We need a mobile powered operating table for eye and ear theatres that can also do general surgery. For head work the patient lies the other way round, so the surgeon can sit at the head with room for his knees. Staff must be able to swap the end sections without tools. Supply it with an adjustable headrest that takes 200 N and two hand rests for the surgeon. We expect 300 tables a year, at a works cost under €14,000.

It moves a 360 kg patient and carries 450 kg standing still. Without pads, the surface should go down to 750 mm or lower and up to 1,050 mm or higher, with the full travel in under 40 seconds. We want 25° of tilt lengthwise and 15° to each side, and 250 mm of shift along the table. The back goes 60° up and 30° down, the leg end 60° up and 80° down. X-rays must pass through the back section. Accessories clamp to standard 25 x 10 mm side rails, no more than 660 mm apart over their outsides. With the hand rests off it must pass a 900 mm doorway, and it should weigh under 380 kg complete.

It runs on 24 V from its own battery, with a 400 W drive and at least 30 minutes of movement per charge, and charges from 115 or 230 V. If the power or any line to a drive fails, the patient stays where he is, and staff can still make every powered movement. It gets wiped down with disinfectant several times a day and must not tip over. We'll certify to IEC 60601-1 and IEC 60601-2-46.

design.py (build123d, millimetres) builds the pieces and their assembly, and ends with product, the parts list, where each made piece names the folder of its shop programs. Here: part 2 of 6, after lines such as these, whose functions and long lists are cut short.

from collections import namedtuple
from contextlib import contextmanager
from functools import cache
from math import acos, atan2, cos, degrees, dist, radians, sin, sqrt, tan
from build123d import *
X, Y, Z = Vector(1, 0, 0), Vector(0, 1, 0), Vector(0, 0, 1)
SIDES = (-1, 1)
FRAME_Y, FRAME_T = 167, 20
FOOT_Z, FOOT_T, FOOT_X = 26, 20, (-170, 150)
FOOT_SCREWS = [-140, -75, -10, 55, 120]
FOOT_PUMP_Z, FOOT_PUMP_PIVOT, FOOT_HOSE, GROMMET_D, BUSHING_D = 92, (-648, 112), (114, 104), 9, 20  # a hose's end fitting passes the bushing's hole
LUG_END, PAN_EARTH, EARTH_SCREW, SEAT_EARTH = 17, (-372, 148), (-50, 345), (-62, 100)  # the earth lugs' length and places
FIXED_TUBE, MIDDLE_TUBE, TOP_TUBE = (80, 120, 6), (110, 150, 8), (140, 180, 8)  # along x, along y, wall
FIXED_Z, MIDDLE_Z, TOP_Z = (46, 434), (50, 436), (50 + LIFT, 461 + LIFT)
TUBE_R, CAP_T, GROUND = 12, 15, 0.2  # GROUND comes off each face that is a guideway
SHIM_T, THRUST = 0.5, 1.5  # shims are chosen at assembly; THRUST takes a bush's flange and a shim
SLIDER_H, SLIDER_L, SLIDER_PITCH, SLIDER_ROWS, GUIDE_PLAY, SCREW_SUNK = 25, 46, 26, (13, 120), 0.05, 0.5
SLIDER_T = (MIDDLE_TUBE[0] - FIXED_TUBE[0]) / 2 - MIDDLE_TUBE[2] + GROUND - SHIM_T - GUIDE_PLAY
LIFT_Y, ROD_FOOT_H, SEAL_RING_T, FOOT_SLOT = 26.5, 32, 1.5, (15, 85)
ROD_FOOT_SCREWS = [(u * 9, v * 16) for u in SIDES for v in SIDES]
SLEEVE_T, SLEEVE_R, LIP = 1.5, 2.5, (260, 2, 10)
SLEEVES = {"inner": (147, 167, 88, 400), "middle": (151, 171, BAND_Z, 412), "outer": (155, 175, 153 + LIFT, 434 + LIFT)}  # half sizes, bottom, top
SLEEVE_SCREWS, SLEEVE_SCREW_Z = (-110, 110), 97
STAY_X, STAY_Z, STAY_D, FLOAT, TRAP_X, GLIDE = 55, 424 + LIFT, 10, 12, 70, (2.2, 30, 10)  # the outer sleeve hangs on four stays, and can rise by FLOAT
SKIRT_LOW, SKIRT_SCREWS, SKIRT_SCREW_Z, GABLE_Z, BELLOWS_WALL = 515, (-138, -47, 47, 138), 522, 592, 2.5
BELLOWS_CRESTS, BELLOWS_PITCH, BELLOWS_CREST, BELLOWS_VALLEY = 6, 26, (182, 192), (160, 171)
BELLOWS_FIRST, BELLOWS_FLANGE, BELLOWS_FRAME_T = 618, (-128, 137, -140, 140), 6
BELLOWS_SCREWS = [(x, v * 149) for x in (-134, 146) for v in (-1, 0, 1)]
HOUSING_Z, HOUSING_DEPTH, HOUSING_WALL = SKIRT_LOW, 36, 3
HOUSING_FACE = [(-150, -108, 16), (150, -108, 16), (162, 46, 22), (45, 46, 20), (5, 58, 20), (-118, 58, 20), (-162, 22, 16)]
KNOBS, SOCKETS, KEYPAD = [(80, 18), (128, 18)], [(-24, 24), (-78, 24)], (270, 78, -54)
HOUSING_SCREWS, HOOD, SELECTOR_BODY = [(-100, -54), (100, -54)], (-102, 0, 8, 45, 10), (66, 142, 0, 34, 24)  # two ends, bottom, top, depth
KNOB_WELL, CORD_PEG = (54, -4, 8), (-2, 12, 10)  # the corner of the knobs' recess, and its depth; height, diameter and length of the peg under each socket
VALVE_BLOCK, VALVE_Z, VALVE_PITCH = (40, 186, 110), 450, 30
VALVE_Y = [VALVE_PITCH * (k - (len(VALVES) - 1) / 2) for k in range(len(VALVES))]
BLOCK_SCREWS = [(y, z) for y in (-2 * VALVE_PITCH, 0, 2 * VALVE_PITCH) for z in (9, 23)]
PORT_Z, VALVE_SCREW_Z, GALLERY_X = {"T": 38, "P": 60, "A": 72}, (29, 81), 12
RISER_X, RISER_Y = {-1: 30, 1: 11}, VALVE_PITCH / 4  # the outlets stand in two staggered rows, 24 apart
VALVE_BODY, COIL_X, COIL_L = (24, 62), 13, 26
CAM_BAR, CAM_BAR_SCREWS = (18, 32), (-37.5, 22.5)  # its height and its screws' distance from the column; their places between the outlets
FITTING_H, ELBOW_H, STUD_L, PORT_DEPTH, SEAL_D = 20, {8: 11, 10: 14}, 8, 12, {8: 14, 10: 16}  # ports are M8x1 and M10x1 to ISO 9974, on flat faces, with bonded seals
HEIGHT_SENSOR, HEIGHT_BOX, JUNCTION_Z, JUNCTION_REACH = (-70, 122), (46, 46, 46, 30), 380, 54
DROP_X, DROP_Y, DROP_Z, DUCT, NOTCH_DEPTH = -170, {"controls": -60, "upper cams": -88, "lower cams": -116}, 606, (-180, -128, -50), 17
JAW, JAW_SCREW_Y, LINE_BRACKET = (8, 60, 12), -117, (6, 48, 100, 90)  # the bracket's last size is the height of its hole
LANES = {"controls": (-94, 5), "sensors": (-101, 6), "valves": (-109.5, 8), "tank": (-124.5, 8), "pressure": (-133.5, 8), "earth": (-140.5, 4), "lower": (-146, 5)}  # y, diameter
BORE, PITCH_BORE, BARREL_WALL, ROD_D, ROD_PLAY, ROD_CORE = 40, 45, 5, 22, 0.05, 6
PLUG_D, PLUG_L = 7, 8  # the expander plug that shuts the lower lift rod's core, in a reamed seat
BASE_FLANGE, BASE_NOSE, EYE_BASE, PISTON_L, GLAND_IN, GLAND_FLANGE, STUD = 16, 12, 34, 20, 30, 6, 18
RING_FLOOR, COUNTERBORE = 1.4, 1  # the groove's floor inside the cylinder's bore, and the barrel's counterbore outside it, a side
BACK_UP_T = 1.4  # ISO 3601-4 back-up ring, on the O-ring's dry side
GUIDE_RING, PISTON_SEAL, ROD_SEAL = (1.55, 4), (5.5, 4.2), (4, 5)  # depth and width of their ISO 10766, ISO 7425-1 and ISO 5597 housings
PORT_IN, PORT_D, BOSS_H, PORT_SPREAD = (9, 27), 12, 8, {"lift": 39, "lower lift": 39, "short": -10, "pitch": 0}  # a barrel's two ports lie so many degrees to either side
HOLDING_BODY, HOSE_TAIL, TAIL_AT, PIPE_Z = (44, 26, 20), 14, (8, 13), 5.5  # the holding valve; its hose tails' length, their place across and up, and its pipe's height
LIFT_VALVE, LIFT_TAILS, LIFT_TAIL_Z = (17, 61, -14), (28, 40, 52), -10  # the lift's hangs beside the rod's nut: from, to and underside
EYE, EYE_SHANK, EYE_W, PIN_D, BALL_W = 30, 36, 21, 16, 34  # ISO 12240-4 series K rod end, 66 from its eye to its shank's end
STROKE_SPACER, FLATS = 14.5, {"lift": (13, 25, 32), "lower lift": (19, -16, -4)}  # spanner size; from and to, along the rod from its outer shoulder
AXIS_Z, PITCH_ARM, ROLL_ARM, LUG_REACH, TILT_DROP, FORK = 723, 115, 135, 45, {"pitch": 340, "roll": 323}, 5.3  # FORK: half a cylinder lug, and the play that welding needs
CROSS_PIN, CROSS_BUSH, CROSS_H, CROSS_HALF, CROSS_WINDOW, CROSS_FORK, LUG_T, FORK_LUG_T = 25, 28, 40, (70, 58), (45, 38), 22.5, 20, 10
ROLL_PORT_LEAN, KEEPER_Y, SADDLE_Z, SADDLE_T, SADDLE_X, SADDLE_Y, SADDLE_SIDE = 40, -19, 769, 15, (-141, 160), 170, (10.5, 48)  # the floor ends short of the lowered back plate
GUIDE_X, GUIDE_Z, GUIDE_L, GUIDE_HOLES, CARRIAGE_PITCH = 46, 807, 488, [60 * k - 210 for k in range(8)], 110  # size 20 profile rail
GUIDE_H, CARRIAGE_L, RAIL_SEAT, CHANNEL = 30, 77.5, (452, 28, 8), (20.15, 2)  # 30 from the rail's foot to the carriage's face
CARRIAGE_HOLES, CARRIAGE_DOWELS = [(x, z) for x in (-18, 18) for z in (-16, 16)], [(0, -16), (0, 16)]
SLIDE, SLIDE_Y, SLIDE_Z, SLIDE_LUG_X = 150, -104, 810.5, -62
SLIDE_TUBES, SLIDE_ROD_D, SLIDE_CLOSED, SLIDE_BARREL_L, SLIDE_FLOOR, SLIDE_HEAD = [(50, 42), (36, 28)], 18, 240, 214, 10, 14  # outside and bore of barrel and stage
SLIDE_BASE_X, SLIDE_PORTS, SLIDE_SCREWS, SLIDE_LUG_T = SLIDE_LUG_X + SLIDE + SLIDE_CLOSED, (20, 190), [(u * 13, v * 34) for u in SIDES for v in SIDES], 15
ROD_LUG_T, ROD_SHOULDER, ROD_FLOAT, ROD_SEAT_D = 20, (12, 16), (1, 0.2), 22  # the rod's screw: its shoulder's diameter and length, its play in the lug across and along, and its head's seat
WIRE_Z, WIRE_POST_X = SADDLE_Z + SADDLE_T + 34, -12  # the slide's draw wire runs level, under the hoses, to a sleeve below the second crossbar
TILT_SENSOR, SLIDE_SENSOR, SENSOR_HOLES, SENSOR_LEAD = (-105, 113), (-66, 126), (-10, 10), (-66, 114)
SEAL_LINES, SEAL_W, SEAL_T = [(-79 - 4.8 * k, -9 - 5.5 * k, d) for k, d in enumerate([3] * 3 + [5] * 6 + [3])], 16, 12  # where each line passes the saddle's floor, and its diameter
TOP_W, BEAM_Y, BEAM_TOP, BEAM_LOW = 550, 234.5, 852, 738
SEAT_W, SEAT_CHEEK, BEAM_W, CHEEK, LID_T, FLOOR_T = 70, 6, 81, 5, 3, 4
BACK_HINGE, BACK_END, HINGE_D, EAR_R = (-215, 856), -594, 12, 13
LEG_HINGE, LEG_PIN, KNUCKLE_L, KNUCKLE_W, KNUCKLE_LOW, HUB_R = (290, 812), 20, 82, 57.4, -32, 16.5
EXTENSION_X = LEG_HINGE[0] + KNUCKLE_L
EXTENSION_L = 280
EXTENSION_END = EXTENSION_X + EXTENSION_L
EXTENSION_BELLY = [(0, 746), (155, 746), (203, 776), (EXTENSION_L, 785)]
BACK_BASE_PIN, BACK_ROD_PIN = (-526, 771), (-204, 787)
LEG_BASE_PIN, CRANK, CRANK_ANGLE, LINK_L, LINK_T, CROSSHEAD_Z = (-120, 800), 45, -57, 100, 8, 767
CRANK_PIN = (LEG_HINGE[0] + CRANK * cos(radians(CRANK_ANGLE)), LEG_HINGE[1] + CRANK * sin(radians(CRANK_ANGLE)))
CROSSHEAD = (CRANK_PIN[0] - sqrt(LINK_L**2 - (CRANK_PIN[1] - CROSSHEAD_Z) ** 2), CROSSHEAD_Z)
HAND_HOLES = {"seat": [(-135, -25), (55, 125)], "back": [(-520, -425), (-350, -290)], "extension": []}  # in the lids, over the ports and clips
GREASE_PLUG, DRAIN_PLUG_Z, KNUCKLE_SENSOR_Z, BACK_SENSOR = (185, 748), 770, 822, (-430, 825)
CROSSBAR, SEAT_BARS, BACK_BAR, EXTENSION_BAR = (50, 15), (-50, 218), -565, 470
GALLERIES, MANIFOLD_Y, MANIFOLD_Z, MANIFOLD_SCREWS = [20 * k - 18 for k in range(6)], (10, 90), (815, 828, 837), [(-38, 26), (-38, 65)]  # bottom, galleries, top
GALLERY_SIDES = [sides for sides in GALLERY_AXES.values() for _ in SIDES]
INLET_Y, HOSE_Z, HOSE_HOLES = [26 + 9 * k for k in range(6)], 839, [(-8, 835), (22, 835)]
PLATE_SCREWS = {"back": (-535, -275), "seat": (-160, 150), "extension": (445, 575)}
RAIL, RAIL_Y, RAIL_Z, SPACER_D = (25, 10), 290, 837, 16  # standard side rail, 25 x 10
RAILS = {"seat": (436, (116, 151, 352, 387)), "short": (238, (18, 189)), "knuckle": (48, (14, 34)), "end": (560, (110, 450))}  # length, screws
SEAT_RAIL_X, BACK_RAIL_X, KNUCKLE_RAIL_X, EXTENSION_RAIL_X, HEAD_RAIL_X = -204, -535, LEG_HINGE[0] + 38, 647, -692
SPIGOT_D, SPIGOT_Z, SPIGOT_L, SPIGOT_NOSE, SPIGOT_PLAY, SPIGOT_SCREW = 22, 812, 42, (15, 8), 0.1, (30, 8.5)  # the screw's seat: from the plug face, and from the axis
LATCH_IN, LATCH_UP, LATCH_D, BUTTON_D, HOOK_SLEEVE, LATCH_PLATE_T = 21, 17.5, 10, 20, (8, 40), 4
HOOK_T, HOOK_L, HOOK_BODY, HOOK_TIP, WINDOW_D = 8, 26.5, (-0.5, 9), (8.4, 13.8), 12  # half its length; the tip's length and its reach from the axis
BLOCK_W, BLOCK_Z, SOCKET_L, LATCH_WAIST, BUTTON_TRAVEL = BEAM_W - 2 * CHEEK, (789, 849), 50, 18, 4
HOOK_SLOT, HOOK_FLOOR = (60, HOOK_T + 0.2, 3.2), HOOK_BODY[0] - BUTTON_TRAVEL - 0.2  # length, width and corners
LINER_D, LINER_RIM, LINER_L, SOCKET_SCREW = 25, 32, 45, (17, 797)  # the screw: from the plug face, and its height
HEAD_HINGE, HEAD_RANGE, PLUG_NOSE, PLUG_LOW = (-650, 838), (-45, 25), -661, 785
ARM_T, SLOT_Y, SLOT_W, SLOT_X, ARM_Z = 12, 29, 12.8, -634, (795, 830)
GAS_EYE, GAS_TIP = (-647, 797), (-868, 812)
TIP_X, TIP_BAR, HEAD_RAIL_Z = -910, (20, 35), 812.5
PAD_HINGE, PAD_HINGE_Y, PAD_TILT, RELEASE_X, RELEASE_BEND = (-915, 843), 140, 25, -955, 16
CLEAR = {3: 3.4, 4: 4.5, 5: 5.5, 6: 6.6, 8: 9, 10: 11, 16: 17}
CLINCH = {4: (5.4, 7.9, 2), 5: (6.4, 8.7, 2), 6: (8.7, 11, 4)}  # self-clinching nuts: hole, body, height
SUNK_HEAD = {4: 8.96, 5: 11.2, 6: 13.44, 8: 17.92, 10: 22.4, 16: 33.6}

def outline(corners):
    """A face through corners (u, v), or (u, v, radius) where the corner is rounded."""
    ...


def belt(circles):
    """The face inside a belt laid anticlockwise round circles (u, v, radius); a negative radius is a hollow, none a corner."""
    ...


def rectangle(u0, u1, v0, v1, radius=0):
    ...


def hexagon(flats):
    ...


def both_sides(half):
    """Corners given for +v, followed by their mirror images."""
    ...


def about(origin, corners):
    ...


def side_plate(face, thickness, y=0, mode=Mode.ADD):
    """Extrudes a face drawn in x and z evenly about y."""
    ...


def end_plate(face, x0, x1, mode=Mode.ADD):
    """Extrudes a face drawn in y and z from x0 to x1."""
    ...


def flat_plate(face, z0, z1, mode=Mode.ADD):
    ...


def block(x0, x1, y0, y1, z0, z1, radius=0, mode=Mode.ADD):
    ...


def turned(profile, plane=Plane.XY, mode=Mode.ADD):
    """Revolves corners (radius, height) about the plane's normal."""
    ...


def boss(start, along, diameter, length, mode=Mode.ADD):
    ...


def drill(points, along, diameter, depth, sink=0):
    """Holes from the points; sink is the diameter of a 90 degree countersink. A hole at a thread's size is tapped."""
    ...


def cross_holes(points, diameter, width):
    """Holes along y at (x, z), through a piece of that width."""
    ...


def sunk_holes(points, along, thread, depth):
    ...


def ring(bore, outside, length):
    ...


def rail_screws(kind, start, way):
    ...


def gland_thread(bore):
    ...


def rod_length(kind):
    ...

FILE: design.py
def make_rod(kind):
    """From the shoulder that the piston seats on. The lift rods are hollow: the upper one feeds both pistons' sides, the lower one both rods' sides."""
    length, radius, core = rod_length(kind), (ROD_D - ROD_PLAY) / 2, ROD_CORE / 2 * ("lift" in kind)
    stud = lambda long: [(6.6, 0), (6.6, 4), (8, 4), (8, long - 1.5), (6.5, long), (core, long)]
    end = stud(FLATS[kind][2] if kind == "lift" else STUD) if core else [(0, 0)]
    with BuildPart() as part:
        turned([*[(r, -z) for r, z in stud(STUD)[::-1]], (radius - 0.5, 0), (radius, 1), (radius, length - 1), (radius - 0.5, length), *[(r, length + z) for r, z in end]])
        if kind in FLATS:
            flats, start, stop = FLATS[kind]
            for s in SIDES:
                block(-radius, radius, s * flats / 2, s * ROD_D, length + start, length + stop, mode=Mode.SUBTRACT)
        if kind == "lift":
            drill([(0, 0, length + FLATS[kind][2])], -Z, 8, PORT_DEPTH)
        elif kind == "lower lift":
            drill([(radius, 0, 3)], -X, 3, radius - 1)
            drill([(0, 0, -STUD)], Z, PLUG_D, PLUG_L + 3)
        else:
            drill([(0, 0, length)], -Z, 16, EYE_SHANK + 6)
    return part.part


def make_rod_foot():
    """Takes the lower lift rod from above and the lowering hose from below."""
    with BuildPart() as part:
        turned([(0, 0), (24, 0), (25, 1), (25, ROD_FOOT_H - 1), (24, ROD_FOOT_H), (0, ROD_FOOT_H)])
        drill([(0, 0, ROD_FOOT_H)], -Z, 16, ROD_FOOT_H - PORT_DEPTH + 1)
        drill([(0, 0, 0)], Z, 8, ROD_FOOT_H / 2)
        drill([(*at, 0) for at in ROD_FOOT_SCREWS], Z, 6, 20)
    return part.part


def make_lip_seal(seat, lip, width):
    """A polyurethane seal as it is sold, from the radius that it sits on to that of its lip."""
    heel = lip + (seat - lip) * 0.2
    with BuildPart() as part:
        turned([(seat, 0), (heel, 0), (lip, width * 0.35), (lip, width * 0.65), (heel, width), (seat, width)])
    return part.part


def make_rod_seal():
    """A U-cup; its lips face the oil at z = 0."""
    rod, (depth, width) = ROD_D / 2, ROD_SEAL
    with BuildPart() as part:
        turned([(rod - 0.55, 0.7), (rod, 0), (rod + 0.9, 0), (rod + 1.7, 2.6), (rod + 2.3, 2.6), (rod + 3.1, 0), (rod + depth, 0), (rod + depth, width - 0.5), (rod + 0.2, width - 0.5)])
    return part.part


def make_piston_seal(bore):
    return make_lip_seal(bore / 2 - PISTON_SEAL[0], bore / 2 + 0.7, PISTON_SEAL[1] - 0.2)


def make_piston_guide(bore):
    return ring(bore - 2 * GUIDE_RING[0], bore - 0.05, GUIDE_RING[1] - 0.2)


def make_o_ring(bore, cord):
    with BuildPart() as part:
        Torus((bore + cord) / 2, cord / 2)
    return part.part


def make_back_up_ring(bore):
    """It fills the groove from its floor to the barrel's counterbore; its scarf cut lies shut."""
    return ring(bore - 2 * RING_FLOOR, bore + 2 * COUNTERBORE, BACK_UP_T)


def port_stud(thread):
    """A fitting's stud, and its bonded seal on the port's face."""
    boss((0, 0, 0), -Z, thread, STUD_L)
    boss((0, 0, 0), Z, SEAL_D[thread], 1)


def make_hose_fitting():
    """Straight, with the hose's ferrule."""
    with BuildPart() as part:
        port_stud(8)
        flat_plate(hexagon(12), 1, 9)
        boss((0, 0, 9), Z, 8, FITTING_H - 9)
        drill([(0, 0, -STUD_L)], Z, 2, STUD_L + FITTING_H)
    return part.part


def make_elbow(thread=8):
    """Its outlet swivels once the stud is tight."""
    with BuildPart() as part:
        port_stud(thread)
        flat_plate(hexagon(thread + 4), 1, ELBOW_H[thread])
        drill([(0, 0, -STUD_L)], Z, 3, STUD_L + 6)
    return part.part


def make_port_plug():
    with BuildPart() as part:
        port_stud(10)
        boss((0, 0, 1), Z, 14, 3)
        flat_plate(hexagon(5), -1, 4, Mode.SUBTRACT)
    return part.part


def make_holding_valve():
    """Its hollow bolt holds it on one port of a cylinder. Two hose tails, and the steel pipe to the other port, point along x."""
    (length, width, height), (across, up) = HOLDING_BODY, TAIL_AT
    with BuildPart() as part:
        port_stud(8)
        block(-length / 2, length / 2, -width / 2, width / 2, 1, height, 2)
        flat_plate(hexagon(12), height, height + 4)
        for s in SIDES:
            boss((length / 2, s * across, up), X, 7, HOSE_TAIL)
            boss((-length / 2, s * 6.5, height / 2), -X, 10, 5)  # the cartridges' caps
        boss((length / 2, 0, PIPE_Z), X, 8, 6)
        drill([(0, 0, -STUD_L)], Z, 3, STUD_L + 6)
    return part.part


def make_lift_holding_valve():
    """On the upper lift rod's end; it hangs down beside the nut, under the cross. Two hoses come from the valve block, and the third goes on to the rods' sides."""
    (start, end, low), half = LIFT_VALVE, HOLDING_BODY[1] / 2
    with BuildPart() as part:
        port_stud(8)
        block(-9, start, -9, 9, 1, ELBOW_H[8] - 3, 2)
        flat_plate(hexagon(12), ELBOW_H[8] - 3, ELBOW_H[8])
        block(start - 2, end, -half, half, low, ELBOW_H[8] - 3, 2)
        for x in LIFT_TAILS:
            boss((x, -half, LIFT_TAIL_Z), -Y, 7, HOSE_TAIL)
        drill([(0, 0, -STUD_L)], Z, 3, STUD_L + 6)
    return part.part


def make_slide_barrel():
    """From its base; two lugs at -y go under the seat's second crossbar, and its ports face +x."""
    (outside, bore), floor, stage = SLIDE_TUBES[0], SLIDE_FLOOR - 0.05, SLIDE_TUBES[1][0] / 2 + 0.05
    gland, top, middle = floor + SLIDE_HEAD + SLIDE + 0.1, SLIDE_Z - BEAM_TOP + CROSSBAR[1], SLIDE_BASE_X - SEAT_BARS[1]
    with BuildPart() as part:
        boss((0, 0, 0), Z, outside, SLIDE_BARREL_L)
        block(-42, 42, top, top + SLIDE_LUG_T, middle - CROSSBAR[0] / 2, middle + CROSSBAR[0] / 2)
        for z in SLIDE_PORTS:
            boss((0, 0, z), X, SEAL_D[8], outside / 2 + BOSS_H)
        turned([(0, floor), (bore / 2, floor), (bore / 2, gland), (stage, gland), (stage, SLIDE_BARREL_L), (0, SLIDE_BARREL_L)], mode=Mode.SUBTRACT)
        drill([(outside / 2 + BOSS_H, 0, z) for z in SLIDE_PORTS], -X, 8, STUD_L + 2)
        drill([(y, top, middle + x) for x, y in SLIDE_SCREWS], Y, 8, SLIDE_LUG_T)
    return part.part


def make_slide_stage():
    (outside, bore), head, rod, gland = SLIDE_TUBES[1], SLIDE_TUBES[0][1] / 2 - 0.05, SLIDE_ROD_D / 2 + 0.05, SLIDE_HEAD + SLIDE + 0.05
    with BuildPart() as part:
        turned([(bore / 2, 0), (head, 0), (head, SLIDE_HEAD), (outside / 2, SLIDE_HEAD), (outside / 2, SLIDE_BARREL_L), (rod, SLIDE_BARREL_L), (rod, gland), (bore / 2, gland)])
    return part.part


def make_slide_rod():
    head, length = SLIDE_TUBES[1][1] / 2 - 0.05, SLIDE_CLOSED - SLIDE_FLOOR
    with BuildPart() as part:
        turned([(0, 0), (head, 0), (head, SLIDE_HEAD), (SLIDE_ROD_D / 2, SLIDE_HEAD), (SLIDE_ROD_D / 2, length), (0, length)])
        drill([(0, 0, length)], -Z, 10, 20)
    return part.part


def rod_end_housing(width):
    boss((0, -width / 2, 0), Y, 42, width)
    turned([(0, 18), (width / 2, 18), (8, EYE - 4), (8, EYE + EYE_SHANK), (0, EYE + EYE_SHANK)])


def make_rod_end():
    """About its pin, which runs along y; the shank points along z."""
    with BuildPart() as part:
        rod_end_housing(15)
        boss((0, -EYE_W / 2, 0), Y, 22, EYE_W)
        cross_holes([(0, 0)], PIN_D + 0.06, EYE_W)
    return part.part


def make_swivel_end():
    with BuildPart() as part:
        rod_end_housing(12)
        Sphere(16.04, mode=Mode.SUBTRACT)
    return part.part


def make_swivel_ball():
    with BuildPart() as part:
        Sphere(16)
        boss((0, -BALL_W / 2, 0), Y, 19, BALL_W)
        cross_holes([(0, 0)], PIN_D, BALL_W)
    return part.part


# ---------------------------------------------------------------- column


def slider_places(tube, z, guide):
    """Centre and outward direction of one row of six sliding blocks, on a tube's outside. On the wide faces, which bear the pitching moment, they lie at the corners of the guide, the tube that they run on."""
    spread = guide[1] / 2 - TUBE_R - SLIDER_L / 2
    return [(Vector(s * tube[0] / 2, u * spread, z), X * s) for s in SIDES for u in SIDES] + [(Vector(0, s * tube[1] / 2, z), Y * s) for s in SIDES]


def slider_screws(centre, out):
    return [centre + Z.cross(out) * (s * SLIDER_PITCH / 2) for s in SIDES]


def make_sliding_block():
    """From the face that is screwed to its tube."""
    with BuildPart() as part:
        block(-SLIDER_L / 2, SLIDER_L / 2, -SLIDER_H / 2, SLIDER_H / 2, 0, SLIDER_T)
        drill([(s * SLIDER_PITCH / 2, 0, SLIDER_T) for s in SIDES], -Z, 5, SLIDER_T)
    return part.part


def make_block_shim():
    with BuildPart() as part:
        block(-SLIDER_L / 2, SLIDER_L / 2, -SLIDER_H / 2, SLIDER_H / 2, 0, SHIM_T, 2)
        drill([(s * SLIDER_PITCH / 2, 0, 0) for s in SIDES], Z, CLEAR[5], SHIM_T)
    return part.part


def guide_tube(tube, length, ground, guide=None):
    """ground: what comes off its outside; guide: the tube that its two rows of blocks run on."""
    x, y, wall = tube[0] / 2, tube[1] / 2, tube[2]
    block(-x, x, -y, y, 0, length, TUBE_R)
    block(wall - x, x - wall, wall - y, y - wall, 0, length, TUBE_R - wall, Mode.SUBTRACT)
    if ground:
        block(ground - x, x - ground, ground - y, y - ground, 0, length, mode=Mode.INTERSECT)
    for row in SLIDER_ROWS if guide else []:
        for centre, out in slider_places(tube, row, guide):
            drill(slider_screws(centre - out * ground, out), -out, CLEAR[5], wall - ground, SUNK_HEAD[5] + 2 * (SCREW_SUNK - ground))


def make_fixed_stage():
    with BuildPart() as part:
        guide_tube(FIXED_TUBE, FIXED_Z[1] - FIXED_Z[0], GROUND)
    return part.part


def make_middle_stage():
    with BuildPart() as part:
        guide_tube(MIDDLE_TUBE, MIDDLE_Z[1] - MIDDLE_Z[0], GROUND, FIXED_TUBE)
    return part.part


def make_top_stage():
    with BuildPart() as part:
        guide_tube(TOP_TUBE, TOP_Z[1] - TOP_Z[0], 0, MIDDLE_TUBE)
        drill([(-TOP_TUBE[0] / 2, y, VALVE_Z + z - TOP_Z[0]) for y, z in BLOCK_SCREWS], X, 6, TOP_TUBE[2])
        drill([(-TOP_TUBE[0] / 2, s * JUNCTION_REACH, JUNCTION_Z - TOP_Z[0]) for s in SIDES], X, 4, TOP_TUBE[2])
        for s in SIDES:
            drill([(EARTH_SCREW[0], s * TOP_TUBE[1] / 2, EARTH_SCREW[1] - TOP_Z[0])], Y * -s, 6, TOP_TUBE[2])
            drill([(u * STAY_X, s * TOP_TUBE[1] / 2, STAY_Z - TOP_Z[0]) for u in SIDES], Y * -s, 6, TOP_TUBE[2])
    return part.part


def make_line_jaw():
    """Half a clamp, from the lines' plane; a screw draws two of them onto the lines."""
    thickness, length, height = JAW
    with BuildPart() as part:
        block(0, thickness, -TOP_TUBE[1] / 2 - length, -TOP_TUBE[1] / 2 - 0.2, -height / 2, height / 2)
        for y, diameter in LANES.values():
            boss((0, y, -height / 2), Z, diameter - 0.1, height, Mode.SUBTRACT)
        drill([(thickness, JAW_SCREW_Y, 0)], -X, CLEAR[4], thickness)
    return part.part


def make_line_bracket():
    """About the clamp's lines and screw."""
    thickness, width, height, hole = LINE_BRACKET
    with BuildPart() as part:
        end_plate(outline([(-TOP_TUBE[1] / 2, -hole), (-TOP_TUBE[1] / 2 - width, -hole), (-TOP_TUBE[1] / 2 - width, height - hole, 6), (-TOP_TUBE[1] / 2, height - hole)]), JAW[0], JAW[0] + thickness)
        drill([(JAW[0], JAW_SCREW_Y, 0)], X, 4, thickness)
    return part.part


def make_column_foot():
    with BuildPart() as part:
        block(*FOOT_X, -FRAME_Y, FRAME_Y, 0, FOOT_T, 3)
        flat_plate(belt([(0, -LIFT_Y, FOOT_SLOT[0] / 2), (FOOT_SLOT[1], -LIFT_Y, FOOT_SLOT[0] / 2)]), 0, FOOT_T, Mode.SUBTRACT)  # the lowering hose passes under the fixed stage
        sunk_holes([(x, y - LIFT_Y, 0) for x, y in ROD_FOOT_SCREWS], Z, 6, FOOT_T)
        for s in SIDES:
            drill([(x, s * FRAME_Y, FOOT_T / 2) for x in FOOT_SCREWS], Y * -s, 8, 20)
        drill([(HEIGHT_SENSOR[0] + s * HEIGHT_BOX[3], HEIGHT_SENSOR[1], 0) for s in SIDES], Z, 4, FOOT_T)
    return part.part


def make_middle_cap():
    """It rests on the lower lift cylinder's base, and the upper one hangs in it by its gland's flange."""
    with BuildPart() as part:
        block(2 - MIDDLE_TUBE[0] / 2, MIDDLE_TUBE[0] / 2 - 2, 2 - MIDDLE_TUBE[1] / 2, MIDDLE_TUBE[1] / 2 - 2, 0, CAP_T, TUBE_R - 2)
        sunk_holes([(0, -LIFT_Y, CAP_T)], -Z, 16, CAP_T)
        drill([(0, LIFT_Y, 0)], Z, gland_thread(BORE) + 0.6, CAP_T)
    return part.part


def make_top_cap():
    with BuildPart() as part:
        block(2 - TOP_TUBE[0] / 2, TOP_TUBE[0] / 2 - 2, 2 - TOP_TUBE[1] / 2, TOP_TUBE[1] / 2 - 2, 0, CAP_T, TUBE_R - 2)
        drill([(0, LIFT_Y, 0)], Z, CLEAR[16], CAP_T)
    return part.part


def make_lug(reach, foot, radius, thickness, bore):
    """A bearing lug about its bore, which runs along y; it is welded on by its foot, reach below."""
    with BuildPart() as part:
        side_plate(belt([(-foot / 2, -reach), (foot / 2, -reach), (0, 0, radius)]), thickness)
        cross_holes([(0, 0)], bore, thickness)
    return part.part


def make_flanged_bush(bore, outside, length, flange):
    with BuildPart() as part:
        turned([(bore / 2 + 0.03, -flange), (outside / 2 + 3, -flange), (outside / 2 + 3, 0), (outside / 2, 0), (outside / 2, length), (bore / 2 + 0.03, length)])
    return part.part


def make_cross():
    """Pitches on two stub pins, carries the roll pin, and ends in the pitch cylinder's fork."""
    (x, y), (u, v), tip, gap = CROSS_HALF, CROSS_WINDOW, PITCH_ARM + 20, EYE_W / 2 + 0.1
    with BuildPart() as part:
        flat_plate(outline(both_sides([(PITCH_ARM - 27, gap, 8), (tip, gap), (tip, CROSS_FORK), (x, CROSS_FORK, 12), (x, y, 10), (-x, y, 10)])), -CROSS_H / 2, CROSS_H / 2)
        block(-u, u, -v, v, -CROSS_H, CROSS_H, 8, Mode.SUBTRACT)
        cross_holes([(0, 0)], CROSS_PIN, 2 * y)
        drill([(-x, 0, 0)], X, CROSS_PIN, 2 * x + 0.2)
        drill([(-x, KEEPER_Y, 0)], X, 6, 14)
        cross_holes([(PITCH_ARM, 0)], PIN_D, 2 * CROSS_FORK)
    return part.part


def make_valve_block():
    """From the face on the column, bottom at z = 0. Pressure and tank galleries run across; each valve's two outlets rise to the top."""
    depth, width, height = VALVE_BLOCK
    with BuildPart() as part:
        block(-depth, 0, -width / 2, width / 2, 0, height)
        drill([(-depth, y, z) for y, z in BLOCK_SCREWS], X, CLEAR[6], depth)
        drill([(-depth, y, z) for y, z in BLOCK_SCREWS], X, 11, 7)
        for gallery in "PT":
            drill([(-depth, y, PORT_Z[gallery]) for y in VALVE_Y], X, 3.5, depth - GALLERY_X)
            for s in SIDES:
                drill([(-GALLERY_X, s * width / 2, PORT_Z[gallery])], Y * -s, 9, width / 2 + 0.1)
                drill([(-GALLERY_X, s * width / 2, PORT_Z[gallery])], Y * -s, 10, PORT_DEPTH)
        for s, riser in RISER_X.items():
            outlets = [y + s * RISER_Y for y in VALVE_Y]
            drill([(-depth, y, PORT_Z["A"]) for y in outlets], X, 3.5, depth - riser)
            drill([(-riser, y, height) for y in outlets], -Z, 4.5, height - PORT_Z["A"] + 2)
            drill([(-riser, y, height) for y in outlets], -Z, 8, PORT_DEPTH)
        for s in SIDES:
            drill([(-CAM_BAR[1], s * y, height * (s > 0)) for y in CAM_BAR_SCREWS], Z * -s, 4, 10)
        drill([(-depth, y, z) for y in VALVE_Y for z in VALVE_SCREW_Z], X, 4, 10)
    return part.part


def make_valve():
    """From the middle of its seat on the block: a body between two coils, each with an override pin in its end."""
    width, height = VALVE_BODY
    with BuildPart() as part:
        block(-width, 0, -width / 2, width / 2, -height / 2, height / 2)
        for s in SIDES:
            boss((-COIL_X, 0, s * height / 2), Z * s, 22, COIL_L)
            boss((-COIL_X, 0, s * (height / 2 + COIL_L)), Z * s, 4, 3)
        drill([(-width, 0, z - VALVE_BLOCK[2] / 2) for z in VALVE_SCREW_Z], X, CLEAR[4], width)
    return part.part


def make_cam_bar():
    """From the block's top or bottom face. A camshaft in a housing, over one row of override pins; at each detent one cam presses one pin."""
    (height, screw_x), (depth, width, tall) = CAM_BAR, VALVE_BLOCK
    low = VALVE_BODY[1] / 2 + COIL_L - tall / 2 + 0.5
    with BuildPart() as part:
        block(-depth - VALVE_BODY[0], -depth - 1, -width / 2, width / 2, low, low + height, 3)
        for y in CAM_BAR_SCREWS:
            block(-depth - 2, 6 - screw_x, y - 5, y + 5, 0, 6)
        drill([(-screw_x, y, 0) for y in CAM_BAR_SCREWS], Z, CLEAR[4], 6)
        drill([(-depth - COIL_X, y, low) for y in VALVE_Y], Z, 6, 3)
    return part.part


def make_sleeve(kind):
    """Half a casing sleeve: one side and half of each end."""
    x, y, low, top = SLEEVES[kind]
    with BuildPart() as part:
        block(-x, x, -y, y, 0, top - low, SLEEVE_R + SLEEVE_T)
        block(SLEEVE_T - x, x - SLEEVE_T, SLEEVE_T - y, y - SLEEVE_T, 0, top - low, SLEEVE_R, Mode.SUBTRACT)
        block(-x, x, -y, 0, 0, top - low, mode=Mode.SUBTRACT)
        if kind == "inner":
            drill([(u, y, SLEEVE_SCREW_Z - low) for u in SLEEVE_SCREWS], -Y, CLEAR[5], SLEEVE_T)
        if kind == "outer":
            drill([(u, y, SKIRT_SCREW_Z - low) for u in SKIRT_SCREWS], -Y, 3, SLEEVE_T)
            drill([(x, -v, DROP_Z - low) for v in DROP_Y.values()], -X, GROMMET_D, SLEEVE_T)
            for s in SIDES:
                side_plate(belt([(s * STAY_X, STAY_Z - low - 0.2, STAY_D / 2 + 0.2), (s * STAY_X, STAY_Z - low - FLOAT + 0.2, STAY_D / 2 + 0.2)]), 4, y, Mode.SUBTRACT)
    return part.part


def make_sleeve_stay():
    """Screwed into the top stage with a pin through its cross hole; its end lies in a slot of the outer sleeve."""
    length = SLEEVES["outer"][1] + 1 - TOP_TUBE[1] / 2
    with BuildPart() as part:
        turned([(0, -7.5), (2.3, -7.5), (3, -6.8), (3, -2), (2.3, -2), (2.3, 0), (STAY_D / 2, 0), (STAY_D / 2, length - 0.5), (STAY_D / 2 - 0.5, length), (0, length)])
        drill([(STAY_D / 2, 0, 40)], -X, 4, STAY_D)
    return part.part


def make_trap_switch():
    """About the stay, which runs along z; the head reaches out beside it."""
    head = TRAP_X - STAY_X
    with BuildPart() as part:
        flat_plate(belt([(0, 0, 8), (head, 0, 5)]), 0, 11)
        boss((head, 0, 0), Z, 8, 18)
        drill([(0, 0, 0)], Z, STAY_D, 11)
    return part.part


@cache
def bellows_form(inset):
    """The solid inside the bellows' outer face (inset 0) or inner face (inset 1): skirt, folds and the neck under the saddle."""
    x, y = (size + BELLOWS_WALL for size in SLEEVES["outer"][:2])
    rows = [(SKIRT_LOW, x, y, BELLOWS_WALL, 6.5), (BELLOWS_FIRST - 18, x, y, BELLOWS_WALL, 6.5)]
    for k in range(BELLOWS_CRESTS):
        z = BELLOWS_FIRST + k * BELLOWS_PITCH
        rows += [(z - 1.5, *BELLOWS_CREST, 4, 22), (z + 1.5, *BELLOWS_CREST, 4, 22), (z + BELLOWS_PITCH / 2, *BELLOWS_VALLEY, 4, 10)]
    rows += [(SADDLE_Z - inset * BELLOWS_WALL, *BELLOWS_VALLEY, 4, 10)]
    with BuildPart() as form:
        loft([Plane.XY.offset(z) * rectangle(inset * wall - u, u - inset * wall, inset * wall - v, v - inset * wall, r - inset * wall) for z, u, v, wall, r in rows], ruled=True)
        (front, near, far), wall = DUCT, inset * BELLOWS_WALL
        floor = HOUSING_Z + HOUSING_FACE[3][1] - 0.3 + wall  # the duct's floor presses on the housing's top, round its notch
        duct = [(10 - x, floor + 10 * tan(radians(3))), (front + wall, floor + (front + wall + x) * tan(radians(3)), 3 - wall), (front + wall, BELLOWS_FIRST), (10 - x, BELLOWS_FIRST)]
        side_plate(outline(duct if inset else [(-x, floor), *duct[1:], (10 - x, floor)]), far - near - 2 * wall, (near + far) / 2)
    return form.part

def make_bellows():
    """Open at its top flange, with a gable cut from the skirt at the short end, and a closed duct over the control housing; the lines are a tight fit in its floor."""
    (x, y), flange = SLEEVES["outer"][:2], SADDLE_Z - BELLOWS_WALL
    with BuildPart() as part:
        add(bellows_form(0))
        add(bellows_form(1), mode=Mode.SUBTRACT)
        block(*BELLOWS_FLANGE, flange, SADDLE_Z, 10, Mode.SUBTRACT)
        block(-32, 32, BELLOWS_FLANGE[3] - 10, 165, flange, SADDLE_Z, 5, Mode.SUBTRACT)
        end_plate(outline([(8 - y, SKIRT_LOW), (y - 8, SKIRT_LOW), (45, GABLE_Z, 20), (-45, GABLE_Z, 20)]), x - 1, x + 4, Mode.SUBTRACT)
        drill([(*at, SADDLE_Z) for at in BELLOWS_SCREWS], -Z, CLEAR[4], BELLOWS_WALL)
        drill([(DROP_X, v, HOUSING_Z + HOUSING_FACE[3][1] - 2) for v in DROP_Y.values()], Z, 4.4, 5)
        for s in SIDES:
            drill([(u, s * (y + BELLOWS_WALL), SKIRT_SCREW_Z) for u in SKIRT_SCREWS], Y * -s, CLEAR[3], BELLOWS_WALL)
    return part.part


def make_bellows_frame():
    with BuildPart() as part:
        block(SADDLE_X[0] - 2, 154, -160, 160, 0, BELLOWS_FRAME_T, 6)
        block(*BELLOWS_FLANGE, 0, BELLOWS_FRAME_T, 10, Mode.SUBTRACT)
        block(-45, 45, 100, 161, 0, BELLOWS_FRAME_T, mode=Mode.SUBTRACT)
        drill([(*at, 0) for at in BELLOWS_SCREWS], Z, 4, BELLOWS_FRAME_T)
    return part.part


@cache
def housing_form(inset):
    """The control housing's outside, or the room in it; z stands out from the column."""
    (length, height, middle), face = KEYPAD, HOUSING_DEPTH - inset
    with BuildPart() as form:
        extrude(Face(outline(HOUSING_FACE).outer_wire().offset_2d(-inset)) if inset else outline(HOUSING_FACE), face, taper=3)
        fillet(form.faces().sort_by(Axis.Z)[-1].edges(), 7 - inset)
        extrude(Plane.XY.offset(face) * rectangle(-length / 2 - inset, length / 2 + inset, middle - height / 2 - inset, middle + height / 2 + inset, 8 + inset), -12, taper=3, mode=Mode.SUBTRACT)
        (u, v, well), (under, peg, long) = KNOB_WELL, CORD_PEG
        extrude(Plane.XY.offset(face) * rectangle(u - inset, 200, v - inset, 80, 16 + inset), -well, taper=3, mode=Mode.SUBTRACT)
        for x, _ in SOCKETS:
            turned([(0, 0), (peg / 2 - inset, 0), (peg / 2 - inset - 0.5, long, 1), (0, long)], Plane((x, under, face)))
        if not inset:
            left, right, low, top, proud = HOOD
            hood = lambda out, inner: outline([(left + out, low + out), (left + inner, low + out), (left + inner, top - inner, 14.2 - inner), (right - inner, top - inner, 14.2 - inner),
                                               (right - inner, low + out), (right - out, low + out), (right - out, top - out, 14.2 - out), (left + out, top - out, 14.2 - out)])
            loft([Plane.XY.offset(face) * hood(0, 2.2), Plane.XY.offset(face + proud) * hood(0.25, 1.95)], ruled=True)  # a drip hood over the sockets
    return form.part


def housing_holes():
    with BuildPart() as pins:
        for points, diameter, recess in ((KNOBS, 12.4, KNOB_WELL[2]), (SOCKETS, 18.4, 0), (HOUSING_SCREWS, CLEAR[4], 12), ([(0, KEYPAD[2])], 16, 12)):
            for at in points:
                boss((*at, HOUSING_DEPTH - recess), -Z, diameter, HOUSING_WALL)
    return pins.part


def housing_notch():
    """In the top wall, open toward the column; the bellows' duct covers it."""
    first, last = -max(DROP_Y.values()), -min(DROP_Y.values())
    with BuildPart() as notch:
        side_plate(outline([(first - 5, 0), (last + 5, 0), (last + 4, NOTCH_DEPTH, 3), (first - 4, NOTCH_DEPTH, 3)]), 12, HOUSING_FACE[3][1])
    return notch.part


def make_control_housing():
    with BuildPart() as part:
        add(housing_form(0))
        add([housing_form(HOUSING_WALL), housing_holes(), housing_notch()], mode=Mode.SUBTRACT)
    return part.part


def make_housing_post():
    length = HOUSING_DEPTH - 12 - HOUSING_WALL + BELLOWS_WALL
    with BuildPart() as part:
        boss((0, 0, 0), Z, 10, length)
        drill([(0, 0, length)], -Z, 4, 12)
    return part.part


def make_keypad():
    length, height, _ = KEYPAD
    with BuildPart() as part:
        block(1.5 - length / 2, length / 2 - 1.5, 1.5 - height / 2, height / 2 - 1.5, 0, 13, 7)
        drill([(x, 0, 0) for x, _ in HOUSING_SCREWS], Z, 10.1, 5.25)
        for column in range(7):
            for row in SIDES:
                block(22 * column - 120, 22 * column - 104, row * 15 - 10, row * 15 + 10, 13, 14, 3)
        block(48, 112, -26, 26, 12.4, 13, 3, Mode.SUBTRACT)
        boss((94, -10, 12.4), Z, 18, 3.6)  # the stop key
    return part.part


def make_control_socket():
    """It is put through the housing's face from behind; z = 0 is its shoulder. The switch under it joins the stop loop's two pins until a plug opens it."""
    with BuildPart() as part:
        turned([(0, -22), (12, -22), (12, 0), (9, 0), (9, 8), (0, 8)])
        block(-3.3, 3.3, -20, -10, -22, -3)
        drill([(0, 0, 8)], -Z, 13, 14)
    return part.part


def make_selector_head():
    """In the housing's own x and y, from its shoulder; each spindle's control cable leaves its top."""
    left, right, low, top, depth = SELECTOR_BODY
    with BuildPart() as part:
        block(left, right, low, top, -depth, 0, 6)
        for at in KNOBS:
            boss((*at, 0), Z, 12, 7)
    return part.part


def make_ring_nut(thread, flats):
    with BuildPart() as part:
        flat_plate(hexagon(flats), 0, 3)
        drill([(0, 0, 0)], Z, thread, 3)
    return part.part


def make_selector_knob():
    with BuildPart() as part:
        turned([(10, 0), (18, 0), (18, 12), (15, 16), (0, 16), (0, 13), (3, 13), (3, 4), (10, 4)])
        drill([(18, 0, 8.5)], -X, 4, 17)
        drill([(0, 11, 16)], -Z, 3, 1.5)  # its index mark
    return part.part


# ---------------------------------------------------------------- saddle


def seal_outline(radius):
    """The slot that the hoses and cables come up through."""
    first, last = Vector(*SEAL_LINES[0][:2]), Vector(*SEAL_LINES[-1][:2])
    return belt([(first.X, first.Y, radius), (last.X, last.Y, radius)])


def make_saddle_seal():
    """One of two halves that close the slot round the lines; x runs along their row."""
    first, radius = Vector(*SEAL_LINES[0][:2]), SEAL_W / 2 - 0.05
    places = [((Vector(x, y) - first).length, d) for x, y, d in SEAL_LINES]
    with BuildPart() as part:
        flat_plate(belt([(0, 0, radius), (places[-1][0], 0, radius)]), -SEAL_T / 2, SEAL_T / 2)
        block(-SEAL_W, places[-1][0] + SEAL_W, -SEAL_W, 0, -SEAL_T, SEAL_T, mode=Mode.SUBTRACT)
        for x, d in places:
            boss((x, 0, -SEAL_T), Z, d - 0.1, 2 * SEAL_T, Mode.SUBTRACT)
    return part.part


def carriage_places(points):
    return [(s * CARRIAGE_PITCH / 2 + x, z) for s in SIDES for x, z in points]


def make_saddle_floor():
    with BuildPart() as part:
        block(*SADDLE_X, -SADDLE_Y, SADDLE_Y, 0, SADDLE_T, 8)
        flat_plate(seal_outline(SEAL_W / 2), 0, SADDLE_T, Mode.SUBTRACT)
        drill([(*SENSOR_LEAD, 0)], Z, 8, SADDLE_T)  # the draw-wire sensor covers it
        sunk_holes([(*at, SADDLE_T) for at in BELLOWS_SCREWS], -Z, 4, SADDLE_T)
        drill([(TILT_SENSOR[0] + u, TILT_SENSOR[1], 0) for u in SENSOR_HOLES], Z, 6, SADDLE_T)
        drill([(SLIDE_SENSOR[0] + s * 28, SLIDE_SENSOR[1], 0) for s in SIDES], Z, 4, SADDLE_T)
    return part.part


def make_saddle_side():
    """About the carriages' centre."""
    thickness, height = SADDLE_SIDE
    low = SADDLE_Z + SADDLE_T - GUIDE_Z
    with BuildPart() as part:
        side_plate(outline([(-170, low), (96, low), (96, low + height, 8), (-100, low + height, 30), (-170, low + 12, 4)]), thickness)
        cross_holes(carriage_places(CARRIAGE_HOLES), CLEAR[5], thickness)
        cross_holes(carriage_places(CARRIAGE_DOWELS), 6, thickness)
    return part.part


def make_slide_lug():
    """The cylinder's rod floats in it on a shoulder screw, so that the rails alone guide the seat."""
    (shoulder, length), (across, along) = ROD_SHOULDER, ROD_FLOAT
    with BuildPart() as part:
        end_plate(outline([(-28, SADDLE_Z + SADDLE_T - SLIDE_Z), (28, SADDLE_Z + SADDLE_T - SLIDE_Z), (22, 21, 14), (-22, 21, 14)]), -ROD_LUG_T, 0)
        drill([(-ROD_LUG_T, 0, 0)], X, shoulder + 2 * across, ROD_LUG_T)
        drill([(-ROD_LUG_T, 0, 0)], X, ROD_SEAT_D, ROD_LUG_T - length + along)
    return part.part


def make_guide_rail():
    """From its seat on the beam; z stands out."""
    with BuildPart() as part:
        end_plate(outline([(-10, 0), (10, 0), (10, 7), (8, 9), (8, 12), (10, 14), (10, 17.5), (-10, 17.5), (-10, 14), (-8, 12), (-8, 9), (-10, 7)]), -GUIDE_L / 2, GUIDE_L / 2)
        drill([(x, 0, 17.5) for x in GUIDE_HOLES], -Z, 6, 17.5)
        drill([(x, 0, 17.5) for x in GUIDE_HOLES], -Z, 9.5, 8.5)
    return part.part


def make_carriage():
    track = [(-10.05, 0), (10.05, 0), (10.05, 7), (8.05, 9), (8.05, 12), (10.05, 14), (10.05, 17.55), (-10.05, 17.55), (-10.05, 14), (-8.05, 12), (-8.05, 9), (-10.05, 7)]
    with BuildPart() as part:
        block(-CARRIAGE_L / 2, CARRIAGE_L / 2, -22, 22, 4.5, GUIDE_H)
        end_plate(outline(track), -40, 40, Mode.SUBTRACT)
        drill([(x, y, GUIDE_H) for x, y in CARRIAGE_HOLES], -Z, 5, 6)
        drill([(x, y, GUIDE_H) for x, y in CARRIAGE_DOWELS], -Z, 6, 6)
    return part.part


def make_carriage_shim():
    with BuildPart() as part:
        block(-25, 25, -22, 22, 0, SHIM_T, 2)
        drill([(*at, 0) for at in CARRIAGE_HOLES + CARRIAGE_DOWELS], Z, 6.5, SHIM_T)
    return part.part


def make_rail_seat():
    """From its face on the beam. Both seats' channels are milled in the welded frame; the rail is set against the upper shoulder, which bears its load."""
    (length, width, thickness), (wide, deep) = RAIL_SEAT, CHANNEL
    with BuildPart() as part:
        block(-length / 2, length / 2, -width / 2, width / 2, 0, thickness)
        block(-length / 2, length / 2, -wide / 2, wide / 2, thickness - deep, thickness, mode=Mode.SUBTRACT)
        drill([(x, 0, thickness - deep) for x in GUIDE_HOLES], -Z, 5, thickness - deep)
    return part.part


def make_tilt_sensor():
    with BuildPart() as part:
        block(-17, 17, -20, 7, 0, 10, 3)
        drill([(x, 0, 0) for x in SENSOR_HOLES], Z, CLEAR[6], 10)
    return part.part


# ---------------------------------------------------------------- seat, about the back hinge


def make_seat_cheek(inner):
    x, z = BACK_HINGE
    with BuildPart() as part:
        side_plate(outline(about(BACK_HINGE, [(x - 40, BEAM_LOW), (219, BEAM_LOW), (256, BEAM_LOW), (262, 766, 10), (LEG_HINGE[0], LEG_HINGE[1] - 40), (LEG_HINGE[0], BEAM_TOP), (x + 24, BEAM_TOP),
                                              (x + 9, z + 9), (x - EAR_R, z), (x - EAR_R, z - 30, 10), (x - 40, z - 62, 10)])), SEAT_CHEEK)
        boss((0, -SEAT_CHEEK / 2, 0), Y, 2 * EAR_R, SEAT_CHEEK)
        boss((LEG_HINGE[0] - x, -SEAT_CHEEK / 2, LEG_HINGE[1] - z), Y, 2 * (BEAM_TOP - LEG_HINGE[1]), SEAT_CHEEK)
        for points, diameter in (([BACK_HINGE], HINGE_D + 2), ([BACK_ROD_PIN, LEG_BASE_PIN], PIN_D), ([LEG_HINGE], LEG_PIN)):
            cross_holes(about(BACK_HINGE, points), diameter, SEAT_CHEEK)
        if inner:
            cross_holes(about(BACK_HINGE, [(GUIDE_X + u, GUIDE_Z) for u in GUIDE_HOLES]), 5, SEAT_CHEEK)
            cross_holes(about(BACK_HINGE, [CROSSHEAD]), 18, SEAT_CHEEK)  # the crosshead pin goes in here, and a plug shuts it in
            for at in about(BACK_HINGE, HOSE_HOLES):
                boss(side_point(at, -SEAT_CHEEK / 2), Y, BUSHING_D, SEAT_CHEEK, Mode.SUBTRACT)
        else:
            cross_holes(about(BACK_HINGE, [(u, RAIL_Z) for u in rail_screws("seat", SEAT_RAIL_X, 1)]), 8, SEAT_CHEEK)
            cross_holes(about(BACK_HINGE, [GREASE_PLUG]), 6, SEAT_CHEEK)
    return part.part


def make_lid(section, span, width):
    """A beam's top, between its cheeks; the top plate covers its hand holes, and is screwed to nuts clinched under it."""
    with BuildPart() as part:
        block(0, span[1] - span[0], -width / 2, width / 2, -LID_T, 0)
        for start, end in HAND_HOLES[section]:
            block(start - span[0], end - span[0], 5 - width / 2, width / 2 - 5, -LID_T, 0, 10, Mode.SUBTRACT)
        drill([(x - span[0], 0, 0) for x in PLATE_SCREWS[section]], -Z, CLINCH[5][0], LID_T)
    return part.part


def make_seat_crossbar():
    half = BEAM_Y - SEAT_W / 2
    with BuildPart() as part:
        Box(CROSSBAR[0], 2 * half, CROSSBAR[1])
        drill([(x - SEAT_BARS[0], y, -CROSSBAR[1] / 2) for x, y in MANIFOLD_SCREWS], Z, 5, CROSSBAR[1])
        drill([(WIRE_POST_X, SLIDE_SENSOR[1], -CROSSBAR[1] / 2)], Z, 5, CROSSBAR[1])
        drill([(SEAT_EARTH[0] - SEAT_BARS[0], SEAT_EARTH[1], -CROSSBAR[1] / 2)], Z, 6, CROSSBAR[1])
        sunk_holes([(x, SLIDE_Y + y, CROSSBAR[1] / 2) for x, y in SLIDE_SCREWS], -Z, 8, CROSSBAR[1])
    return part.part


def make_distribution_block():
    """About its galleries' height. Each takes a hose from below; those of back and legs feed both beams."""
    (near, far), (low, _, top) = MANIFOLD_Y, (z - MANIFOLD_Z[1] for z in MANIFOLD_Z)
    with BuildPart() as part:
        block(MANIFOLD_SCREWS[0][0] - 8, GALLERIES[-1] + 10, near, far, low, top)
        drill([(*at, low) for at in MANIFOLD_SCREWS], Z, CLEAR[5], top - low)
        for sides, x, y in zip(GALLERY_SIDES, GALLERIES, INLET_Y):
            for s in sides:
                face = near if s < 0 else far
                drill([(x, face, 0)], Y * -s, 5, abs(y - face) + 2)
                drill([(x, face, 0)], Y * -s, 8, PORT_DEPTH)
        drill([(x, y, low) for x, y in zip(GALLERIES, INLET_Y)], Z, 8, -low)
    return part.part


def make_leg_knuckle():
    """About the leg hinge: socket at the front, crank below, cut back on both sides for the links."""
    crank, top = about(LEG_HINGE, [CRANK_PIN])[0], BEAM_TOP - LEG_HINGE[1]
    upper = [(KNUCKLE_L, KNUCKLE_LOW), (KNUCKLE_L, top), (6, top - 8, 8), (0, 0, HUB_R)]
    with BuildPart() as part:
        side_plate(belt([*upper, (*crank, 15), (54, KNUCKLE_LOW - 10, -10)]), EYE_W)
        for s in SIDES:
            side_plate(belt([*upper, (*crank, -20), (46, KNUCKLE_LOW)]), (KNUCKLE_W - EYE_W) / 2, s * (KNUCKLE_W + EYE_W) / 4)
        cross_holes([(0, 0)], LEG_PIN + 3, KNUCKLE_W)
        cross_holes([crank], PIN_D + 2, EYE_W)
        cross_holes(about(LEG_HINGE, [(x, RAIL_Z) for x in rail_screws("knuckle", KNUCKLE_RAIL_X, 1)]), 8, KNUCKLE_W)
        for s in SIDES:
            drill([side_point(at, s * KNUCKLE_W / 2) for at in about(LEG_HINGE, [(x, KNUCKLE_SENSOR_Z) for x in rail_screws("knuckle", KNUCKLE_RAIL_X, 1)])], Y * -s, 6, 10)
        drill([(KNUCKLE_L, 0, 0)], -X, LINER_D, LINER_L + 2, LINER_RIM)
        cross_holes([(KNUCKLE_L - LATCH_IN, 0)], WINDOW_D, KNUCKLE_W)
    return part.part


def make_leg_link():
    """From the crosshead to the crank, bowed to pass the knuckle's hub."""
    with BuildPart() as part:
        side_plate(belt([(0, 0, 14), (56, 26, 50), (LINK_L, 0, 14), (56, 43, -45)]), LINK_T)
        cross_holes([(0, 0), (LINK_L, 0)], PIN_D, LINK_T)
    return part.part


# ---------------------------------------------------------------- back, about its hinge, and extension, from its plug face


def make_back_cheek(inner):
    """The outer cheek's nose laps over the seat beam; the inner one is cut back to clear the slide."""
    x, z = BACK_HINGE
    front = [(x - 75, BEAM_LOW), (x + 3, z - 11)] if inner else [(x + 30, BEAM_LOW, 6), (x + 60, z - 89, 14), (x + 11, z + 6)]
    with BuildPart() as part:
        side_plate(outline(about(BACK_HINGE, [(BACK_END, BEAM_TOP), (BACK_END, BEAM_LOW), *front, (x - 9, z + 9), (x - 26, BEAM_TOP, 10)])), CHEEK)
        boss((0, -CHEEK / 2, 0), Y, 2 * EAR_R, CHEEK)
        cross_holes([(0, 0)], HINGE_D, CHEEK)
        cross_holes(about(BACK_HINGE, [BACK_BASE_PIN]), PIN_D, CHEEK)
        cross_holes(about(BACK_HINGE, [(BACK_END + SOCKET_SCREW[0], SOCKET_SCREW[1])]), CLEAR[5], CHEEK)
        tapped = [(BACK_SENSOR[0] + u, BACK_SENSOR[1]) for u in SENSOR_HOLES] if inner else [(u, RAIL_Z) for u in rail_screws("short", BACK_RAIL_X, 1)]
        cross_holes(about(BACK_HINGE, tapped), 6 if inner else 8, CHEEK)
    return part.part


def make_back_floor():
    with BuildPart() as part:
        block(0, BACK_HINGE[0] - 72 - BACK_END, -BLOCK_W / 2, BLOCK_W / 2, 0, FLOOR_T)
    return part.part


def make_socket_block():
    """About the spigot's axis, from the plug face. Two screws hold it between the cheeks while it is welded."""
    low, top = (z - SPIGOT_Z for z in BLOCK_Z)
    with BuildPart() as part:
        block(-SOCKET_L, 0, -BLOCK_W / 2, BLOCK_W / 2, low, top)
        drill([(0, 0, 0)], -X, LINER_D, SOCKET_L, LINER_RIM)
        drill([(-LATCH_IN, 0, low)], Z, 8, 18)  # for a star knob
        cross_holes([(-LATCH_IN, 0)], WINDOW_D, BLOCK_W)
        for s in SIDES:
            drill([(EXTENSION_RAIL_X - RAILS["short"][1][0] - EXTENSION_END, s * BLOCK_W / 2, RAIL_Z - SPIGOT_Z)], Y * -s, 9, 3)  # room for the tip of a rail's screw
            drill([(-SOCKET_SCREW[0], s * BLOCK_W / 2, SOCKET_SCREW[1] - SPIGOT_Z)], Y * -s, 5, 12)
    return part.part


def make_socket_liner():
    """From the plug face; the spigot's hook drops into one of its two windows, and a star knob's stud passes its wall."""
    bore, outside, rim = SPIGOT_D / 2, LINER_D / 2 + 0.03, LINER_RIM / 2
    with BuildPart() as part:
        turned([(bore + 1, 0), (rim - 0.5, 0), (rim - 0.5, 0.5), (outside, rim - outside), (outside, LINER_L - 1), (outside - 0.5, LINER_L), (bore, LINER_L), (bore, 1)])
        drill([(outside, 0, LATCH_IN)], -X, CLEAR[8], 4)
        for s in SIDES:
            drill([(0, s * outside, LATCH_IN)], Y * -s, WINDOW_D, 5)
    return part.part


def latch_bores(length, width, low):
    drill([(0, 0, 0)], X, SPIGOT_D, length, SPIGOT_D + 1)
    cross_holes([(LATCH_IN, LATCH_UP)], LATCH_D, width)
    cross_holes([(LATCH_IN, 0)], HOOK_SLEEVE[0] + 0.2, width)
    drill([(SPIGOT_SCREW[0], 0, low)], Z, 6, -low - 6)
    for s in SIDES:
        drill([(LATCH_IN, s * width / 2, LATCH_UP)], Y * -s, BUTTON_D + 0.5, width / 2 - LATCH_WAIST)


def make_latch_block(width=BLOCK_W):
    with BuildPart() as part:
        block(0, SOCKET_L, -width / 2, width / 2, *(z - SPIGOT_Z for z in BLOCK_Z))
        latch_bores(SOCKET_L, width, BLOCK_Z[0] - SPIGOT_Z)
    return part.part


def make_latch_plate():
    """About the hook's screw; it ties the hook to the button, and rests on the beam's inner face."""
    with BuildPart() as part:
        side_plate(belt([(0, 0, 9), (0, LATCH_UP, 13)]), LATCH_PLATE_T)
        cross_holes([(0, 0), (0, LATCH_UP)], CLEAR[5], LATCH_PLATE_T)
    return part.part


def make_plug_block():
    """The head plate's root, from the plug face: latch, and a slot each for the arm and the gas spring."""
    nose, low, top = BACK_END - PLUG_NOSE, PLUG_LOW - SPIGOT_Z, BLOCK_Z[1] - SPIGOT_Z
    with BuildPart() as part:
        side_plate(outline([(0, low), (nose, low, 12), (nose, top, 11), (0, top)]), BEAM_W)
        for s in SIDES:
            side_plate(rectangle(BACK_END - SLOT_X, nose, low, top), SLOT_W, s * SLOT_Y, Mode.SUBTRACT)
        latch_bores(SPIGOT_L + 3, BEAM_W, low)
        for (x, z), diameter in ((HEAD_HINGE, 10), (GAS_EYE, 8)):
            cross_holes([(BACK_END - x, z - SPIGOT_Z)], diameter, BEAM_W)
    return part.part


def make_spigot(allowance=0, slotted=True):
    """From the plug face, its nose toward -z. Hardened and ground: it bears the section's whole moment, and the hook's slot lies in its neutral plane. A set screw keeps it in the section."""
    radius, (nose, taper), (seat, floor) = (SPIGOT_D - SPIGOT_PLAY) / 2 + allowance, SPIGOT_NOSE, SPIGOT_SCREW
    with BuildPart() as part:
        turned([(0, -SPIGOT_L), (nose / 2, -SPIGOT_L), (radius, taper - SPIGOT_L + 2.3 * allowance), (radius, SPIGOT_L - 1 - allowance), (radius - 1 - allowance, SPIGOT_L), (0, SPIGOT_L)])
        if slotted:
            length, width, corner = HOOK_SLOT
            end_plate(rectangle(-width / 2, width / 2, -length / 2, length / 2, corner), HOOK_FLOOR, SPIGOT_D, Mode.SUBTRACT)
        drill([(-radius, 0, LATCH_IN)], X, HOOK_SLEEVE[0] + 0.2, radius)
        for s in SIDES:
            drill([(0, s * radius, seat)], Y * -s, 6.2, radius - floor)
    return part.part


def make_latch_hook():
    """In the spigot's frame. The socket's mouth pushes its ramp aside, and it springs out into the liner's window."""
    (back, front), (length, reach) = HOOK_BODY, HOOK_TIP
    heel, toe = length / 2 - LATCH_IN, -length / 2 - LATCH_IN
    with BuildPart() as part:
        side_plate(outline([(back, -HOOK_L), (front, -HOOK_L), (front + 0.8, toe), (reach, heel - 1), (reach, heel), (front, heel), (front, HOOK_L), (back, HOOK_L)]), HOOK_T)
        drill([(back, 0, LATCH_IN)], X, 5, front - back)
    return part.part


def make_release_button():
    """From its inner end. Pressed home, it pushes the latch plate off the beam and so draws the hook into the spigot."""
    radius, stop, top = LATCH_D / 2 - 0.04, BEAM_W / 2 + LATCH_WAIST + BUTTON_TRAVEL, BEAM_W + 1.5
    with BuildPart() as part:
        turned([(0, 0), (radius - 0.5, 0), (radius, 0.5), (radius, stop), (7.5, stop), (7.5, top - 6), (BUTTON_D / 2, top - 6), (BUTTON_D / 2, top - 1), (BUTTON_D / 2 - 1, top), (0, top)])
        drill([(0, 0, 0)], Z, 5, 12)
    return part.part


def make_extension_cheek(inner):
    with BuildPart() as part:
        side_plate(outline(about((0, SPIGOT_Z), [*EXTENSION_BELLY, (EXTENSION_L, BEAM_TOP), (0, BEAM_TOP)])), CHEEK)
        cross_holes([(LATCH_IN, LATCH_UP)], LATCH_D + 1 if inner else BUTTON_D + 1, CHEEK)
        cross_holes([(EXTENSION_L - SOCKET_SCREW[0], SOCKET_SCREW[1] - SPIGOT_Z)], CLEAR[5], CHEEK)
        if inner:
            cross_holes([(LATCH_IN, 0)], HOOK_SLEEVE[0] + 1, CHEEK)
        else:
            cross_holes(about((EXTENSION_X, SPIGOT_Z), [(x, RAIL_Z) for x in rail_screws("short", EXTENSION_RAIL_X, -1)]), 8, CHEEK)
    return part.part


def make_extension_floor():
    """A strip bent to the cheeks' belly; it ends short of the socket block."""
    (start, first, second), bend = EXTENSION_BELLY[:3], 4
    slope = atan2(second[1] - first[1], second[0] - first[0])
    rise = Vector(-sin(slope), cos(slope)) * LID_T
    with BuildPart() as part:
        side_plate(outline(about((0, SPIGOT_Z), [start, (*first, bend + LID_T), second, (second[0] + rise.X, second[1] + rise.Y),
                                                 (first[0] - LID_T * tan(slope / 2), first[1] + LID_T, bend), (start[0], start[1] + LID_T)])), BLOCK_W)
        drill([(SPIGOT_SCREW[0], 0, start[1] - SPIGOT_Z)], Z, 8, LID_T)  # reaches the spigot's screw
    return part.part


# ---------------------------------------------------------------- head plate


def make_head_arm():
    """Its heel meets the end of the plug block's slot when the head plate is fully raised."""
    (x, z), (low, top) = HEAD_HINGE, ARM_Z
    heel = Vector(SLOT_X - x, 8).rotate(Axis.Z, HEAD_RANGE[1])
    with BuildPart() as part:
        side_plate(outline(about(HEAD_HINGE, [(TIP_X - 10, low), (x - 60, low, 12), (x - 5, z - 9), (x + 8, z), (x + heel.X, z + heel.Y), (x - 8, z + 10), (x - 36, z + 10), (x - 40, BEAM_TOP), (x - 56, BEAM_TOP), (x - 72, top, 6),
                                              (-800, top, 4), (-812, top + 12, 4), (-850, top + 12, 4), (-862, top, 4), (TIP_X - 10, top)])), ARM_T)
        boss((0, -ARM_T / 2, 0), Y, 20, ARM_T)
        cross_holes([(0, 0)], 12, ARM_T)
        cross_holes(about(HEAD_HINGE, [(u, HEAD_RAIL_Z) for u in rail_screws("short", HEAD_RAIL_X, -1)]), 8, ARM_T)
    return part.part


def make_tip_bar():
    (thickness, height), half = TIP_BAR, BEAM_Y + SLOT_Y - ARM_T / 2
    with BuildPart() as part:
        Box(thickness, 2 * half, height)
        drill([(-thickness / 2, y, 0) for y in rail_screws("end", -RAILS["end"][0] / 2, 1)], X, 8, thickness)
        drill([(0, s * PAD_HINGE_Y + u * 25, height / 2) for s in SIDES for u in SIDES], -Z, 5, 14)
    return part.part
